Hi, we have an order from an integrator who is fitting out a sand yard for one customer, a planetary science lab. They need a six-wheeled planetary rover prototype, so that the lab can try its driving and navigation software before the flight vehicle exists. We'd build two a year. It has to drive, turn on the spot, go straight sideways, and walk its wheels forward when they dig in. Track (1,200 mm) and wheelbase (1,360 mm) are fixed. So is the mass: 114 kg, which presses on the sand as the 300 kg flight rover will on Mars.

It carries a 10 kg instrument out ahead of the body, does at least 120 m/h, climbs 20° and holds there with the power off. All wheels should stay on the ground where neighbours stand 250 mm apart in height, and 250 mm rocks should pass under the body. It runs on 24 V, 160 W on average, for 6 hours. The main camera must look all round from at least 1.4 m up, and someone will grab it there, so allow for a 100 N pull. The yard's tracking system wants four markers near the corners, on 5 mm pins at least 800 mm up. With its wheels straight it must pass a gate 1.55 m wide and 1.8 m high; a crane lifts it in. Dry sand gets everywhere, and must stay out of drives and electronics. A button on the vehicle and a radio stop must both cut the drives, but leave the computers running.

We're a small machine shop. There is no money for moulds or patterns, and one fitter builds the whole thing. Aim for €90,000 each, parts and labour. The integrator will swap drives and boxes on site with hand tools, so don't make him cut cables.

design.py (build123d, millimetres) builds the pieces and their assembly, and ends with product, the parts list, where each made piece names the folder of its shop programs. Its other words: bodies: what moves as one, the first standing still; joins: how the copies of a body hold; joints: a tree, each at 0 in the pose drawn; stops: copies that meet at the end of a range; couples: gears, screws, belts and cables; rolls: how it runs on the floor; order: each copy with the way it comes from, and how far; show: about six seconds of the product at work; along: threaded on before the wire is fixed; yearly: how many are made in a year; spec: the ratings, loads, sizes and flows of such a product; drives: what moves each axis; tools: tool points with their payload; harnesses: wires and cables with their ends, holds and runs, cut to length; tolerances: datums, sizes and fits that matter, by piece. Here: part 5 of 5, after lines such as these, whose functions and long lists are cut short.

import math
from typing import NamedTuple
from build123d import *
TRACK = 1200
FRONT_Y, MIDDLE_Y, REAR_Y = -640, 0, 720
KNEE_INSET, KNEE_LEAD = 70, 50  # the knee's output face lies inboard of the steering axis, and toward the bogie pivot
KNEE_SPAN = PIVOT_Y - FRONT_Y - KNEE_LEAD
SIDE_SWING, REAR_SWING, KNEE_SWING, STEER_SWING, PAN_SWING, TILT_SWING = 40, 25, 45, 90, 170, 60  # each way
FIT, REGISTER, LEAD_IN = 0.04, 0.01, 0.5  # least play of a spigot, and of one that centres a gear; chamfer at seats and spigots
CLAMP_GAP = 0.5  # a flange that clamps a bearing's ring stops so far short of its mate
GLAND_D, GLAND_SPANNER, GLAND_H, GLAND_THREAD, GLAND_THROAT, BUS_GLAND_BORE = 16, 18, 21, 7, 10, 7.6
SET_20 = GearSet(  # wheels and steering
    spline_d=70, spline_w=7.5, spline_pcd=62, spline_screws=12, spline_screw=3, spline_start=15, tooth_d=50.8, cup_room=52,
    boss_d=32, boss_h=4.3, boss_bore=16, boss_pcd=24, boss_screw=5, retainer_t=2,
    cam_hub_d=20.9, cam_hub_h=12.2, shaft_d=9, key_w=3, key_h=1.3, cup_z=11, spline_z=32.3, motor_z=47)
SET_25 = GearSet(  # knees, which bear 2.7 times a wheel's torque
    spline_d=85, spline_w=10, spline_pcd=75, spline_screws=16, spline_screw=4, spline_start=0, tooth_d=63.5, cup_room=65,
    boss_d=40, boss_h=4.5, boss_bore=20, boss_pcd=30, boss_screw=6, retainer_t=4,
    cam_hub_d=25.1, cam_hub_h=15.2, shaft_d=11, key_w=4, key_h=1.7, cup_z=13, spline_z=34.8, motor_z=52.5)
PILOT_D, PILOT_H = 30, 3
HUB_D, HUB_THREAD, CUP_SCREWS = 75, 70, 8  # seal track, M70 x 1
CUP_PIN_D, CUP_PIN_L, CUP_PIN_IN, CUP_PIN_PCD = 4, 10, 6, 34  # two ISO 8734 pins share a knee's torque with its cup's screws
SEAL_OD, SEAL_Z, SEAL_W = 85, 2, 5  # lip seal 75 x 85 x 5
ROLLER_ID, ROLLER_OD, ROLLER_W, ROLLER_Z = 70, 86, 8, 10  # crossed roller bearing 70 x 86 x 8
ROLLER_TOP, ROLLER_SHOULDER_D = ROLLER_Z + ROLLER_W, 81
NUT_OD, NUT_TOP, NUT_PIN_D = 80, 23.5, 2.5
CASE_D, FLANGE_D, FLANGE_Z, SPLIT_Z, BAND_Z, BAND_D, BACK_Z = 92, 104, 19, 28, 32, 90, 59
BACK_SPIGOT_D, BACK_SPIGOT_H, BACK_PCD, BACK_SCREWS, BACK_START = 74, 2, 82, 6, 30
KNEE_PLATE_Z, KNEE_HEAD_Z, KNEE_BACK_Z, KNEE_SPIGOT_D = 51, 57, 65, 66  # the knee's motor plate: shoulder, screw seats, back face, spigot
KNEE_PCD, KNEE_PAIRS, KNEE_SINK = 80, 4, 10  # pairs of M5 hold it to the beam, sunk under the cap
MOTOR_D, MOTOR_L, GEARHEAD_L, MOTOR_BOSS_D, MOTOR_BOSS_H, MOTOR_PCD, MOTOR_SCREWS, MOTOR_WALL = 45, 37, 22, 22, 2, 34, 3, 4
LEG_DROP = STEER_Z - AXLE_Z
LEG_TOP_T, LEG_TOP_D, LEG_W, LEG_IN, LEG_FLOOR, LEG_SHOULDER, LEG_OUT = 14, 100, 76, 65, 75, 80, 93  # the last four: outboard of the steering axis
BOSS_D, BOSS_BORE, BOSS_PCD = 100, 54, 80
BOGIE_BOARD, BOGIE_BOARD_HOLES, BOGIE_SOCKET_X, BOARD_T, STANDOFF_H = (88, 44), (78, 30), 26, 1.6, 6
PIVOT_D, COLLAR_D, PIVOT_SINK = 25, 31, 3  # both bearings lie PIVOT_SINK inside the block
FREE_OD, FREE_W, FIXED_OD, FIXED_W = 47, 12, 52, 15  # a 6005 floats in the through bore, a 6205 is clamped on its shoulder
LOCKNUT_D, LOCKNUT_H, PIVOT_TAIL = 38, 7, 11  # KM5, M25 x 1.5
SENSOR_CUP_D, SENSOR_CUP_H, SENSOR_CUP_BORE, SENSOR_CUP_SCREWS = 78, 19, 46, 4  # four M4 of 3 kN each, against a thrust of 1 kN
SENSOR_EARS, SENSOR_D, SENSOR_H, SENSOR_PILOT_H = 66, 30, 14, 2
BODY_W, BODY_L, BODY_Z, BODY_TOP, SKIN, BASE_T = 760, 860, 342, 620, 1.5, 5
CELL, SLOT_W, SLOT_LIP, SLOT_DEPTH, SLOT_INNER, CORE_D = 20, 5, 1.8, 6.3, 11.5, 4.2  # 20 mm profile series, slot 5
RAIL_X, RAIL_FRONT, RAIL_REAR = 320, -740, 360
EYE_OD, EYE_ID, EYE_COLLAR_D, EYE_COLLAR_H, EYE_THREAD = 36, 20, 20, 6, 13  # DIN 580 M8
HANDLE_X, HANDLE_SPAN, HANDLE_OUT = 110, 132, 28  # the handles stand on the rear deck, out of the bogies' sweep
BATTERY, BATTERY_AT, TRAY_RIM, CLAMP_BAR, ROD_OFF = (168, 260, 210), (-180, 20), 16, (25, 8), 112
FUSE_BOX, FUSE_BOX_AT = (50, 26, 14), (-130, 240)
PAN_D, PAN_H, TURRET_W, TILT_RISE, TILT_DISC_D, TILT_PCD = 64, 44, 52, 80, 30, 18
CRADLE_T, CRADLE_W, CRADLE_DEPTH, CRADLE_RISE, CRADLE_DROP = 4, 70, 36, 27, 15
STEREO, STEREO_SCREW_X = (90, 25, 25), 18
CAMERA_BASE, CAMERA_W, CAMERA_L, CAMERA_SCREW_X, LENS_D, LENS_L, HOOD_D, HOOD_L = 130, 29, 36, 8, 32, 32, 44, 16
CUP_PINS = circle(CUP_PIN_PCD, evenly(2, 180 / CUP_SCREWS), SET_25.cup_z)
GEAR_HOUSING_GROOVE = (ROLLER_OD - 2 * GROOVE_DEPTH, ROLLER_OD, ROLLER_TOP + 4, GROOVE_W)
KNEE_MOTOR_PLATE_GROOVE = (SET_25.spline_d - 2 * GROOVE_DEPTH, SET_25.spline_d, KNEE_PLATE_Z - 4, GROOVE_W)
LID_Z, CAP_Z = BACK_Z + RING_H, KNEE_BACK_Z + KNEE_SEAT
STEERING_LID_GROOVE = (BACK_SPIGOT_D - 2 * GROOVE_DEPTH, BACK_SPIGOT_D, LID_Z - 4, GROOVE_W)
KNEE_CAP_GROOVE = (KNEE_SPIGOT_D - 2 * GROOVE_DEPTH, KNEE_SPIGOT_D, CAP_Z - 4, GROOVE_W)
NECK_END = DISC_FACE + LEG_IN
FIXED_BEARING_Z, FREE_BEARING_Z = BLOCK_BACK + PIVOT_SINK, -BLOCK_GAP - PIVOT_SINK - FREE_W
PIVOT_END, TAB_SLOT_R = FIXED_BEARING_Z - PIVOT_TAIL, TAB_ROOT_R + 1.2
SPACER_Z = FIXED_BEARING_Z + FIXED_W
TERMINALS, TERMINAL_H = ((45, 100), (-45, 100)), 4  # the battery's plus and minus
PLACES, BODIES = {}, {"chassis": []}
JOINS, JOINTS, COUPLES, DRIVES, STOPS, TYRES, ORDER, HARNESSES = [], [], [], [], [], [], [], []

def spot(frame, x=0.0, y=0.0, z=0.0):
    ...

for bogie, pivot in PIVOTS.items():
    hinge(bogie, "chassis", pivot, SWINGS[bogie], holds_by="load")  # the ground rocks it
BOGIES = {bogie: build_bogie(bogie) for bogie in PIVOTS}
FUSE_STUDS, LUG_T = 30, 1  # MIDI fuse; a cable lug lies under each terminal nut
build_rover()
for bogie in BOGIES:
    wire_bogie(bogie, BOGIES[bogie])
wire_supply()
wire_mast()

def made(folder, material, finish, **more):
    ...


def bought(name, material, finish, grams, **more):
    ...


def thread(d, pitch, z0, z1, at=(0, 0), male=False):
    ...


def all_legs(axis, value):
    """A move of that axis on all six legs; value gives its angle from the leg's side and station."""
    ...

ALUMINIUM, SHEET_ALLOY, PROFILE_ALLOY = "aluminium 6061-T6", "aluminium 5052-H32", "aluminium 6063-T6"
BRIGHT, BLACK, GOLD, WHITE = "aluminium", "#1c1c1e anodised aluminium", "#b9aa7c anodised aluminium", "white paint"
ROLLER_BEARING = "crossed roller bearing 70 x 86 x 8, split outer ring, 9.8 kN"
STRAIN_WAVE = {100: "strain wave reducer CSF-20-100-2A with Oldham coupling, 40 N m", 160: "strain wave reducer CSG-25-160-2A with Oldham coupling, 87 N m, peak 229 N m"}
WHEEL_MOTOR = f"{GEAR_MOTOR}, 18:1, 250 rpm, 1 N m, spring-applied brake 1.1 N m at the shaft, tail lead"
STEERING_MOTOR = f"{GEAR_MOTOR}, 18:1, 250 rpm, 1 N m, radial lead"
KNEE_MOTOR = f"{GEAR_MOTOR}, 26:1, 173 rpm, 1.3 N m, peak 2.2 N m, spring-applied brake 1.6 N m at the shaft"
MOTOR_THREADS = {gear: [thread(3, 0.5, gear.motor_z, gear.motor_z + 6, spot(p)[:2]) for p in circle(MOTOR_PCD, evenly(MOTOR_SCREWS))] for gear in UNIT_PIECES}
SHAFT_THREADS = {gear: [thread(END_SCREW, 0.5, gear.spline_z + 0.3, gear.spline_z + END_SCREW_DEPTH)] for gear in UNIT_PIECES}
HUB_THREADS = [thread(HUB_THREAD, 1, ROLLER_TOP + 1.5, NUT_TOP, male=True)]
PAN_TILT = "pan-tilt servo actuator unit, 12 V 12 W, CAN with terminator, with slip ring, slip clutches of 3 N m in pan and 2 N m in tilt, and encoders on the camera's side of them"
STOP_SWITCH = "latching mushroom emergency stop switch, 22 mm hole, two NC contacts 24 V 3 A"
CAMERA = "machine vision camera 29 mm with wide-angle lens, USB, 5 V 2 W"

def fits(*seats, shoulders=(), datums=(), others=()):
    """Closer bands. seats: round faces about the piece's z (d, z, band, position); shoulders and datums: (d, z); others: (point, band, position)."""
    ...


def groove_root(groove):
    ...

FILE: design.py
def hub_fits(gear, pins=()):
    return fits((ROLLER_ID, ROLLER_Z + 4, "js6"), (gear.boss_bore, gear.cup_z - 3, "H6", RUN_OUT), (HUB_D, SEAL_W, "h9"), (PILOT_D - FIT, -1, "h7"),
                shoulders=[(gear.boss_bore + 1.5, gear.cup_z)], datums=[(ROLLER_ID + 2, ROLLER_Z), (ROLLER_ID, ROLLER_Z + 4)],
                others=[(spot(pin, z=-CUP_PIN_IN / 2), "H7", RUN_OUT) for pin in pins])


def gear_housing_fits(gear, *more):
    return fits((ROLLER_OD - REGISTER, ROLLER_TOP + 2, "h6"), (ROLLER_OD - REGISTER, SPLIT_Z - 2, "h6"), (gear.spline_d, gear.spline_z + 4, "H6", RUN_OUT),
                groove_root(GEAR_HOUSING_GROOVE), *more, shoulders=[(BAND_D, SPLIT_Z), (gear.spline_d - 2, gear.spline_z)],
                datums=[(ROLLER_SHOULDER_D + 2, ROLLER_TOP), (ROLLER_OD - REGISTER, ROLLER_TOP + 2)])


def motor_plate_fits(gear, *more):
    foot = gear.spline_z + gear.spline_w
    return fits((gear.spline_d - REGISTER, foot + 1.5, "h6"), (MOTOR_BOSS_D, gear.motor_z - 1, "H6", MOTOR_RUN_OUT), *more,
                datums=[(gear.spline_d - 2, foot), (gear.spline_d - REGISTER, foot + 1.5)])


RUN_OUT, MOTOR_RUN_OUT = 0.02, 0.025  # of the registers that centre a strain wave set, and its motor behind the Oldham coupling
PIVOT_SEAT, KNEE_SEATS = ((PILOT_D / 2, 0, PILOT_H), "H9"), {x: ((x, KNEE_SPIGOT_D / 2, KNEE_SINK), "H9") for x in (-KNEE_SPAN, 0, KNEE_SPAN)}
TOLERANCES = {
    "Output hub": hub_fits(SET_20),
    "Knee hub": hub_fits(SET_25, CUP_PINS),
    "Cup retainer": fits((SET_20.boss_bore - REGISTER, SET_20.cup_z, "h6")),
    "Knee cup retainer": fits((SET_25.boss_bore - REGISTER, SET_25.cup_z, "h6")),
    "Bearing housing": fits((ROLLER_OD, ROLLER_TOP, "H6"), (SEAL_OD, SEAL_W, "H8"), shoulders=[(BAND_D, SPLIT_Z - CLAMP_GAP)],
                            datums=[(ROLLER_SHOULDER_D + 2, ROLLER_Z), (ROLLER_OD, ROLLER_TOP)]),
    "Gear housing": gear_housing_fits(SET_20, (BACK_SPIGOT_D - FIT, BACK_Z + 1, "h8")),
    "Knee gear housing": gear_housing_fits(SET_25),
    "Motor plate": motor_plate_fits(SET_20),
    "Knee motor plate": motor_plate_fits(SET_25, (SET_25.spline_d - REGISTER, KNEE_PLATE_Z - 1, "h6"), (KNEE_SPIGOT_D - FIT, KNEE_BACK_Z + 1, "h8"), groove_root(KNEE_MOTOR_PLATE_GROOVE)),
    "Steering lid": fits(*[(BACK_SPIGOT_D - FIT, LID_Z - z, "h8") for z in (1, 5)], groove_root(STEERING_LID_GROOVE)),
    "Knee cap": fits(*[(KNEE_SPIGOT_D - FIT, CAP_Z - z, "h8") for z in (1, 5)], groove_root(KNEE_CAP_GROOVE)),
    "Drive neck": fits((BACK_SPIGOT_D, BACK_Z + 1.5, "H8"), (BOSS_BORE - FIT, NECK_END + 1, "h8")),
    "Knee bracket": fits((BACK_SPIGOT_D, 0, "H8"), others=[((PILOT_H - KNEE_INSET, KNEE_LEAD, PILOT_D / 2), "H8")]),
    "Leg": fits((PILOT_D, -PILOT_H, "H8"), others=[((LEG_FLOOR, BOSS_BORE / 2, -LEG_DROP), "H8")]),
    "Side beam": fits(others=[PIVOT_SEAT, KNEE_SEATS[-KNEE_SPAN], KNEE_SEATS[KNEE_SPAN]]),
    "Rear beam": fits(others=[PIVOT_SEAT]),
    **{arm: fits(others=[KNEE_SEATS[0]]) for arm in ("Left rear arm", "Right rear arm")},
    "Pivot shaft": fits((PIVOT_D, SPACER_Z, "js6"), (PILOT_D - FIT, 1, "h8")),
    "Sensor cup": fits((FIXED_OD - FIT, -1, "h9"), (SENSOR_CUP_BORE, SENSOR_PILOT_H, "H9")),
    **{block: fits((FIXED_OD, FIXED_BEARING_Z + 5, "H7"), (FREE_OD, FREE_BEARING_Z + 5, "H7")) for block in ("Side pivot block", "Rear pivot block")}}

product = {
    "name": "Six-wheeled planetary rover prototype",
    "yearly": 2,
    "pieces": {
        "Base plate": made("base_plate", ALUMINIUM, BRIGHT),
        "Side rail": made("side_rail", PROFILE_ALLOY, BRIGHT),
        "Rear rail": made("rear_rail", PROFILE_ALLOY, BRIGHT),
        "Front bar": made("front_bar", PROFILE_ALLOY, BRIGHT),
        "Front sill": made("front_sill", PROFILE_ALLOY, BRIGHT),
        "Corner upright": made("corner_upright", PROFILE_ALLOY, BRIGHT),
        "Mast upright": made("mast_upright", PROFILE_ALLOY, BRIGHT),
        "Front top rail": made("front_top_rail", PROFILE_ALLOY, BRIGHT),
        "Rear top rail": made("rear_top_rail", PROFILE_ALLOY, BRIGHT),
        "Side top rail": made("side_top_rail", PROFILE_ALLOY, BRIGHT),
        "Hatch rail": made("hatch_rail", PROFILE_ALLOY, BRIGHT),
        "Side sill": made("side_sill", PROFILE_ALLOY, BRIGHT),
        "Rear sill": made("rear_sill", PROFILE_ALLOY, BRIGHT),
        "Lifting pillar": made("lifting_pillar", ALUMINIUM, BRIGHT),
        "Post": made("post", PROFILE_ALLOY, BRIGHT),
        "Post cap": made("post_cap", "PA12", "#f0e6d2 plastic"),
        "Cross tube": made("cross_tube", ALUMINIUM, BRIGHT),
        "Spine tube": made("spine_tube", ALUMINIUM, BRIGHT),
        "Front wall": made("front_wall", SHEET_ALLOY, WHITE),
        "Right wall": made("right_wall", SHEET_ALLOY, WHITE),
        "Left wall": made("left_wall", SHEET_ALLOY, WHITE),
        "Rear wall": made("rear_wall", SHEET_ALLOY, WHITE),
        "Front deck": made("front_deck", SHEET_ALLOY, WHITE),
        "Rear deck": made("rear_deck", SHEET_ALLOY, WHITE),
        "Hatch": made("hatch", SHEET_ALLOY, WHITE),
        "Hatch rib": made("hatch_rib", PROFILE_ALLOY, BRIGHT),
        "Handle plate": made("handle_plate", ALUMINIUM, BRIGHT),
        "Vent grille": made("vent_grille", "PA12", "black plastic"),
        "Vent filter": made("vent_filter", "foam", "black foam"),
        "Battery tray": made("battery_tray", ALUMINIUM, BRIGHT),
        "Battery clamp": made("battery_clamp", ALUMINIUM, BRIGHT),
        "Power board": made("power_board", "FR4", "green"),
        "Bogie board": made("bogie_board", "FR4", "green"),
        "Side pivot block": made("side_pivot_block", ALUMINIUM, BRIGHT),
        "Rear pivot block": made("rear_pivot_block", ALUMINIUM, BRIGHT),
        "Pivot shaft": made("pivot_shaft", "alloy steel 42CrMo4", "blackened steel", threads=[thread(PIVOT_D, 1.5, PIVOT_END, FIXED_BEARING_Z, male=True)]),
        "Pivot spacer": made("pivot_spacer", ALUMINIUM, BRIGHT),
        "Magnet holder": made("magnet_holder", ALUMINIUM, BRIGHT),
        "Sensor cup": made("sensor_cup", ALUMINIUM, BRIGHT),
        "Side beam": made("side_beam", ALUMINIUM, BRIGHT),
        "Rear beam": made("rear_beam", ALUMINIUM, BRIGHT),
        "Left rear arm": made("left_rear_arm", ALUMINIUM, BRIGHT),
        "Right rear arm": made("right_rear_arm", ALUMINIUM, BRIGHT),
        "Lead plug": made("lead_plug", "PA12", "black plastic"),
        "Side beam cover": made("side_beam_cover", SHEET_ALLOY, BRIGHT),
        "Rear beam cover": made("rear_beam_cover", SHEET_ALLOY, BRIGHT),
        "Arm cover": made("arm_cover", SHEET_ALLOY, BRIGHT),
        "Side beam gasket": made("side_beam_gasket", "rubber EPDM", "black rubber"),
        "Rear beam gasket": made("rear_beam_gasket", "rubber EPDM", "black rubber"),
        "Arm gasket": made("arm_gasket", "rubber EPDM", "black rubber"),
        "Nose plate": made("nose_plate", SHEET_ALLOY, BRIGHT),
        "Bogie box": made("bogie_box", ALUMINIUM, BRIGHT),
        "Rear riser": made("rear_riser", "PA12", "black plastic"),
        "Gland plate": made("gland_plate", SHEET_ALLOY, BRIGHT),
        "Output hub": made("output_hub", "aluminium 7075-T6", BRIGHT, threads=HUB_THREADS),
        "Ring nut": made("ring_nut", "stainless steel 303", "stainless steel", threads=[thread(HUB_THREAD, 1, ROLLER_TOP, NUT_TOP)]),
        "Cup retainer": made("cup_retainer", "stainless steel 303", "stainless steel"),
        "Bearing housing": made("bearing_housing", ALUMINIUM, BRIGHT),
        "Gear housing": made("gear_housing", ALUMINIUM, BLACK),
        "Motor plate": made("motor_plate", ALUMINIUM, BRIGHT),
        "Knee hub": made("knee_hub", "aluminium 7075-T6", BRIGHT, threads=HUB_THREADS),
        "Knee cup retainer": made("knee_cup_retainer", "stainless steel 303", "stainless steel"),
        "Knee gear housing": made("knee_gear_housing", ALUMINIUM, BLACK),
        "Knee motor plate": made("knee_motor_plate", ALUMINIUM, BRIGHT),
        "Steering lid": made("steering_lid", ALUMINIUM, BRIGHT),
        "Knee cap": made("knee_cap", ALUMINIUM, BRIGHT),
        "Drive neck": made("drive_neck", ALUMINIUM, BRIGHT),
        "Knee bracket": made("knee_bracket", ALUMINIUM, BRIGHT),
        "Leg": made("leg", ALUMINIUM, BRIGHT),
        "Tread": made("tread", ALUMINIUM, GOLD),
        "Grouser": made("grouser", ALUMINIUM, GOLD),
        "Wheel disc": made("wheel_disc", SHEET_ALLOY, "#b3a892 anodised aluminium"),
        "Mast spigot": made("mast_spigot", ALUMINIUM, BRIGHT),
        "Mast foot": made("mast_foot", "PA12", "white plastic"),
        "Mast tube": made("mast_tube", ALUMINIUM, BLACK),
        "Mast collar": made("mast_collar", ALUMINIUM, BRIGHT),
        "Camera cradle": made("camera_cradle", "PA12", "black plastic"),
        "Camera arm": made("camera_arm", "PA12", "black plastic"),
        "Camera bar": made("camera_bar", ALUMINIUM, BRIGHT),
        "Cable duct": made("cable_duct", "PVC", "white plastic"),
        "Duct clip": made("duct_clip", "PA12", "black plastic"),
        "Marker stalk": made("marker_stalk", "PA12", "white plastic"),
        "Crossed roller bearing outer ring": bought(ROLLER_BEARING, "bearing steel", "ground steel", 50),
        "Crossed roller bearing inner ring": bought(ROLLER_BEARING, "bearing steel", "ground steel", 55),
        "Lip seal": bought("rotary shaft lip seal 75 x 85 x 5, FKM", "rubber FKM", "black rubber", 10),
        "Circular spline 100": bought(STRAIN_WAVE[100], "cast iron", "grey steel", 130),
        "Flexspline 100": bought(STRAIN_WAVE[100], "alloy steel", "bright steel", 56),
        "Wave generator 100": bought(STRAIN_WAVE[100], "bearing steel", "bright steel", 84),
        "Circular spline 160": bought(STRAIN_WAVE[160], "cast iron", "grey steel", 175),
        "Flexspline 160": bought(STRAIN_WAVE[160], "alloy steel", "bright steel", 80),

        "Wave generator 160": bought(STRAIN_WAVE[160], "bearing steel", "bright steel", 165),
        "Wheel motor": bought(WHEEL_MOTOR, "steel", "dark grey paint", 280, threads=MOTOR_THREADS[SET_20]),
        "Wheel motor shaft": bought(WHEEL_MOTOR, "steel C45", "steel", 20, threads=SHAFT_THREADS[SET_20]),
        "Wheel encoder": bought(WHEEL_MOTOR, "PBT", "black plastic", 25),
        "Wheel brake": bought(WHEEL_MOTOR, "steel", "zinc steel", 90),
        "Steering motor": bought(STEERING_MOTOR, "steel", "dark grey paint", 280, threads=MOTOR_THREADS[SET_20]),
        "Steering motor shaft": bought(STEERING_MOTOR, "steel C45", "steel", 20, threads=SHAFT_THREADS[SET_20]),
        "Steering encoder": bought(STEERING_MOTOR, "PBT", "black plastic", 25),
        "Knee motor": bought(KNEE_MOTOR, "steel", "dark grey paint", 280, threads=MOTOR_THREADS[SET_25]),
        "Knee motor shaft": bought(KNEE_MOTOR, "steel C45", "steel", 20, threads=SHAFT_THREADS[SET_25]),
        "Knee encoder": bought(KNEE_MOTOR, "PBT", "black plastic", 25),
        "Knee brake": bought(KNEE_MOTOR, "steel", "zinc steel", 90),
        "End washer": bought("plain washer 3.2 x 15 x 1.5", "steel", "zinc steel", 2),
        "Pivot bearing outer ring": {"bought": "BEARING 6005"},
        "Pivot bearing inner ring": {"bought": "BEARING 6005"},
        "Locating bearing outer ring": {"bought": "BEARING 6205"},
        "Locating bearing inner ring": {"bought": "BEARING 6205"},
        "Pivot locknut": bought("bearing locknut KM5, M25 x 1.5", "steel", "zinc steel", 28, threads=[thread(PIVOT_D, 1.5, -LOCKNUT_H, 0)]),
        "Tab washer": bought("tab washer MB5", "mild steel", "zinc steel", 6),
        "Stop pin": {"bought": "ISO2338 16x24"},
        "Sensor magnet": bought("disc magnet 6 x 3, diametrically magnetised", "NdFeB", "nickel-plated", 0.6),
        "Pivot angle sensor": bought("touchless absolute angle encoder, CANopen, 5 V 0.2 W", "PBT", "blue plastic", 35),
        "Servo drive": bought("three-axis brushless servo drive, 24 V, 3 x 3 A, CANopen, BiSS inputs, two brake outputs", "aluminium", "#24407a paint", 190),
        "Battery": bought("LiFePO4 battery 24 V 50 Ah with BMS protection and thermistor", "ABS", "dark grey plastic", 11500,
                          threads=[thread(6, 1, BATTERY[2] + TERMINAL_H, BATTERY[2] + TERMINAL_H + 12, p, True) for p in TERMINALS]),
        "Navigation computer": bought("fanless navigation and motion computer, 24 V 25 W, four terminated CAN ports, USB, Ethernet", "aluminium", "dark grey paint", 1300),
        "Radio router": bought("Wi-Fi router with Ethernet switch, 12 V 4 W, external aerial", "aluminium", "grey paint", 260),
        "Radio stop receiver": bought("radio stop receiver, 24 V 1 W, two-channel safety relay with stop button input and monitored reset, external aerial", "ABS", "yellow plastic", 140),
        "Inertial unit": bought("inertial measurement unit, USB, 5 V 0.5 W", "aluminium", "orange paint", 60),
        "Main fuse": bought("fuse holder with MIDI fuse 20 A 32 V", "PA6", "black plastic", 40,
                            threads=[thread(5, 0.8, FUSE_BOX[2], FUSE_BOX[2] + 10, (k * FUSE_STUDS / 2, 0), True) for k in (-1, 1)]),
        "Emergency stop button": bought(STOP_SWITCH, "PA6", "yellow plastic", 31, threads=[thread(22, 1.5, -12, 0, male=True)]),
        "Emergency stop head": bought(STOP_SWITCH, "PA6", "red plastic", 14),
        "Reset button": bought("flush push button switch, 22 mm hole, NO contact 24 V 3 A", "PA6", "blue plastic", 31, threads=[thread(22, 1.5, -12, 0, male=True)]),
        "Isolator switch": bought("battery isolator switch 32 V 50 A, 22 mm hole", "PA6", "black plastic", 70, threads=[thread(22, 1.5, -12, 0, male=True)]),
        "Terminal boot M5": bought("insulating terminal boot for an M5 stud", "rubber", "red rubber", 3),
        "Terminal boot M6": bought("insulating terminal boot for an M6 stud", "rubber", "black rubber", 7),
        "Charge socket": bought("panel charge socket, 2 poles and a pilot pin, 32 V 20 A", "PA6", "black plastic", 20, threads=[thread(22, 1.5, -12, 0, male=True)]),
        "Dust cap": bought("push-in rubber dust cap for a 16 mm mouth", "rubber", "black rubber", 9),
        "Battery gauge": bought("snap-in digital panel voltmeter 96 x 24, two-wire, for 24 V, 0.5 W", "ABS", "black plastic", 50),
        "Aerial": bought("puck antenna, 868 MHz and 2.4 GHz, M16 stud, SMA", "ASA", "black plastic", 40, threads=[thread(16, 1.5, -12, 0, male=True)]),
        "Handle": bought("bridge handle 132 mm, M6 inserts", "PA6-GF30", "black plastic", 75, threads=[thread(6, 1, 0, 12, (k * HANDLE_SPAN / 2, 0)) for k in (-1, 1)]),
        "Handle spacer": bought("aluminium spacer 6.6 x 16 x 20", "aluminium", BRIGHT, 9),
        "Lifting eye": bought("eye bolt DIN580 M8, 140 kg, steel C15E, zinc-plated", "steel", "zinc steel", 47, threads=[thread(8, 1.25, -EYE_THREAD, 0, male=True)]),
        "Pan base": bought(PAN_TILT, "aluminium", BRIGHT, 380),
        "Pan turret": bought(PAN_TILT, "aluminium", BLACK, 400),
        "Tilt axle": bought(PAN_TILT, "stainless steel", BLACK, 60, threads=[thread(3, 0.5, k * TURRET_W / 2, k * (CRADLE_W / 2 - CRADLE_T), (0, j * TILT_PCD / 2)) for k in (-1, 1) for j in (-1, 1)]),
        "Stereo camera": bought("stereo camera, USB, 5 V 2 W", "aluminium", BLACK, 75, threads=[thread(3, 0.5, 0, 6, (k * STEREO_SCREW_X, 0)) for k in (-1, 1)]),
        "Camera": bought(CAMERA, "aluminium", "light grey paint", 45, threads=[thread(3, 0.5, 0, 6, (k * CAMERA_SCREW_X, 0)) for k in (-1, 1)]),
        "Camera lens": bought(CAMERA, "aluminium", BLACK, 90),
        "Marker pin": {"bought": "ISO2338 5x40"},
        "Corner cube": bought("cube connector 20 x 20, three ways", "aluminium", BRIGHT, 14),
        "Slot nut": bought("T-slot nut for profile, slot 5, M4, drop-in with ball, steel", "mild steel", "zinc steel", 2.4, threads=[thread(4, 0.7, -3.7, 0.8)]),
        "Tie base": bought("self-adhesive cable tie mount 19 x 19", "PA6", "white plastic", 1),
        "Grommet": bought("split rubber grommet for two cables of 4 mm, hole 28", "rubber", "black rubber", 5),
        "Lead grommet": bought("slit rubber sealing grommet, bore 2.4, for cable 2.6 to 3 mm, hole 8", "rubber", "black rubber", 0.5),
        "Neck grommet": bought("slit rubber sealing grommet with barb, bore 5.4, for cable 5.6 to 6.2 mm, hole 14, wall 4", "rubber", "black rubber", 1.2),
        "Split gland": bought("split cable gland M16 x 1.5 for a lead with its plug on, cable 5 to 7 mm", "zinc", "nickel-plated", 22, threads=[thread(GLAND_D, 1.5, -GLAND_THREAD, 0, male=True)]),
        "Gland M16": bought("nylon cable gland M16 x 1.5, cable 4.5 to 10 mm", "PA6", "black plastic", 7, threads=[thread(GLAND_D, 1.5, -GLAND_THREAD, 0, male=True)]),
        "Panel nut M16": bought("hex lock nut M16x1.5, 19 across flats, 2.8 high", "brass", "nickel-plated", 3, threads=[thread(16, 1.5, 0, 2.8)]),
        "Panel nut M22": bought("hex lock nut M22x1.5, 27 across flats, 4 high", "PA6", "grey plastic", 2, threads=[thread(22, 1.5, 0, 4)]),
        "Standoff": bought("brass pillar standoff M3, 6 high, with stud", "brass", "brass", 1.4,
                           threads=[thread(3, 0.5, -6, 0, male=True), thread(3, 0.5, 0.8, STANDOFF_H)]),
        "Insert M4": {"bought": "INSERT M4x6"},
        "Dowel 4x10": bought("hardened dowel pin 4 m6 x 10, steel, ISO 8734", "hardened steel, 60 HRC", "ground steel", 1),
        "Dowel 6x12": {"bought": "ISO2338 6x12"},
        "Battery rod": {"bought": "ROD M5x240"},
        "Washer M4": {"bought": "ISO7089 M4", "finish": "stainless steel"},
        "Lock nut M5": {"bought": "ISO7040 M5"},
        "Lock nut M6": {"bought": "ISO7040 M6"},
        "Countersunk screw M4x20": {"bought": "ISO10642 M4x20"},
        "O-ring 83": {"bought": "ORING 83x1.5"},
        "O-ring 82": {"bought": "ORING 82x1.5"},
        "O-ring 71": {"bought": "ORING 71x1.5"},
        "O-ring 63": {"bought": "ORING 63x1.5"},
        "Button screw M3x6": {"bought": "ISO7380 M3x6", "finish": "stainless steel"},
        "Button screw M3x8": {"bought": "ISO7380 M3x8", "finish": "stainless steel"},
        "Button screw M4x6": {"bought": "ISO7380 M4x6", "finish": "stainless steel"},
        "Button screw M4x8": {"bought": "ISO7380 M4x8", "finish": "stainless steel"},
        "Button screw M4x10": {"bought": "ISO7380 M4x10", "finish": "stainless steel"},
        "Button screw M4x20": {"bought": "ISO7380 M4x20", "finish": "stainless steel"},
        "Button screw M5x8": {"bought": "ISO7380 M5x8", "finish": "stainless steel"},
        "Button screw M5x16": {"bought": "ISO7380 M5x16", "finish": "stainless steel"},
        "Button screw M5x25": {"bought": "ISO7380 M5x25", "finish": "stainless steel"},
        "Button screw M5x30": {"bought": "ISO7380 M5x30", "finish": "stainless steel"},
        "Cap screw M3x12": {"bought": "ISO4762 M3x12", "finish": "zinc steel"},
        "Cap screw M3x20": {"bought": "ISO4762 M3x20", "finish": "zinc steel"},
        "Cap screw M4x12": {"bought": "ISO4762 M4x12", "finish": "zinc steel"},
        "Cap screw M4x20": {"bought": "ISO4762 M4x20", "finish": "zinc steel"},
        "Cap screw M4x30": {"bought": "ISO4762 M4x30", "finish": "zinc steel"},
        "Cap screw M4x45": {"bought": "ISO4762 M4x45", "finish": "zinc steel"},
        "Cap screw M4x50": {"bought": "ISO4762 M4x50", "finish": "zinc steel"},
        "Cap screw M4x55": {"bought": "ISO4762 M4x55", "finish": "zinc steel"},
        "Cap screw M5x14": {"bought": "ISO4762 M5x14", "finish": "zinc steel"},
        "Cap screw M5x25": {"bought": "ISO4762 M5x25", "finish": "zinc steel"},
        "Cap screw M5x40": {"bought": "ISO4762 M5x40", "finish": "zinc steel"},
        "Cap screw M6x16": {"bought": "ISO4762 M6x16", "finish": "zinc steel"},
        "Cap screw M6x20": {"bought": "ISO4762 M6x20", "finish": "zinc steel"},
        "Cap screw M6x35": {"bought": "ISO4762 M6x35", "finish": "zinc steel"},
        "Cap screw M8x20": {"bought": "ISO4762 M8x20", "finish": "zinc steel"},
    },
    "bodies": BODIES,
    "joins": JOINS,
    "joints": JOINTS,
    "stops": STOPS,
    "couples": COUPLES,
    "drives": DRIVES,
    "rolls": {"along": [0, -1, 0], "wheels": TYRES},
    "tools": [{"on": "Front bar-1", "at": [0, RAIL_FRONT + CELL / 2, BODY_Z], "payload_kg": 10}],  # an instrument on the front rails
    "tolerances": TOLERANCES,
    "harnesses": HARNESSES,
    "order": ORDER,
    "show": [
        {"move": {"roll": 500, "pan": 60, "tilt": 25}, "seconds": 1.5},
        {"move": {**all_legs("steering", lambda side, station: math.degrees(math.atan(2 * side * station / TRACK))), "pan": -110}, "seconds": 1},
        {"move": {**all_legs("steering", lambda side, station: STEER_SWING), "pan": 90, "tilt": -20}, "seconds": 1},
        {"move": {**all_legs("steering", lambda side, station: 0), "pan": 0, "tilt": 0}, "seconds": 0.8},
        {"move": all_legs("knee", lambda side, station: -30 if station == FRONT_Y else 30), "seconds": 0.8},
        {"move": all_legs("knee", lambda side, station: 0), "seconds": 0.7},
        {"move": {"roll": 900}, "seconds": 1},
    ],
    "spec": {"grams": 114000, "volts": 24, "watts": 160, "run_hours": 6},
}
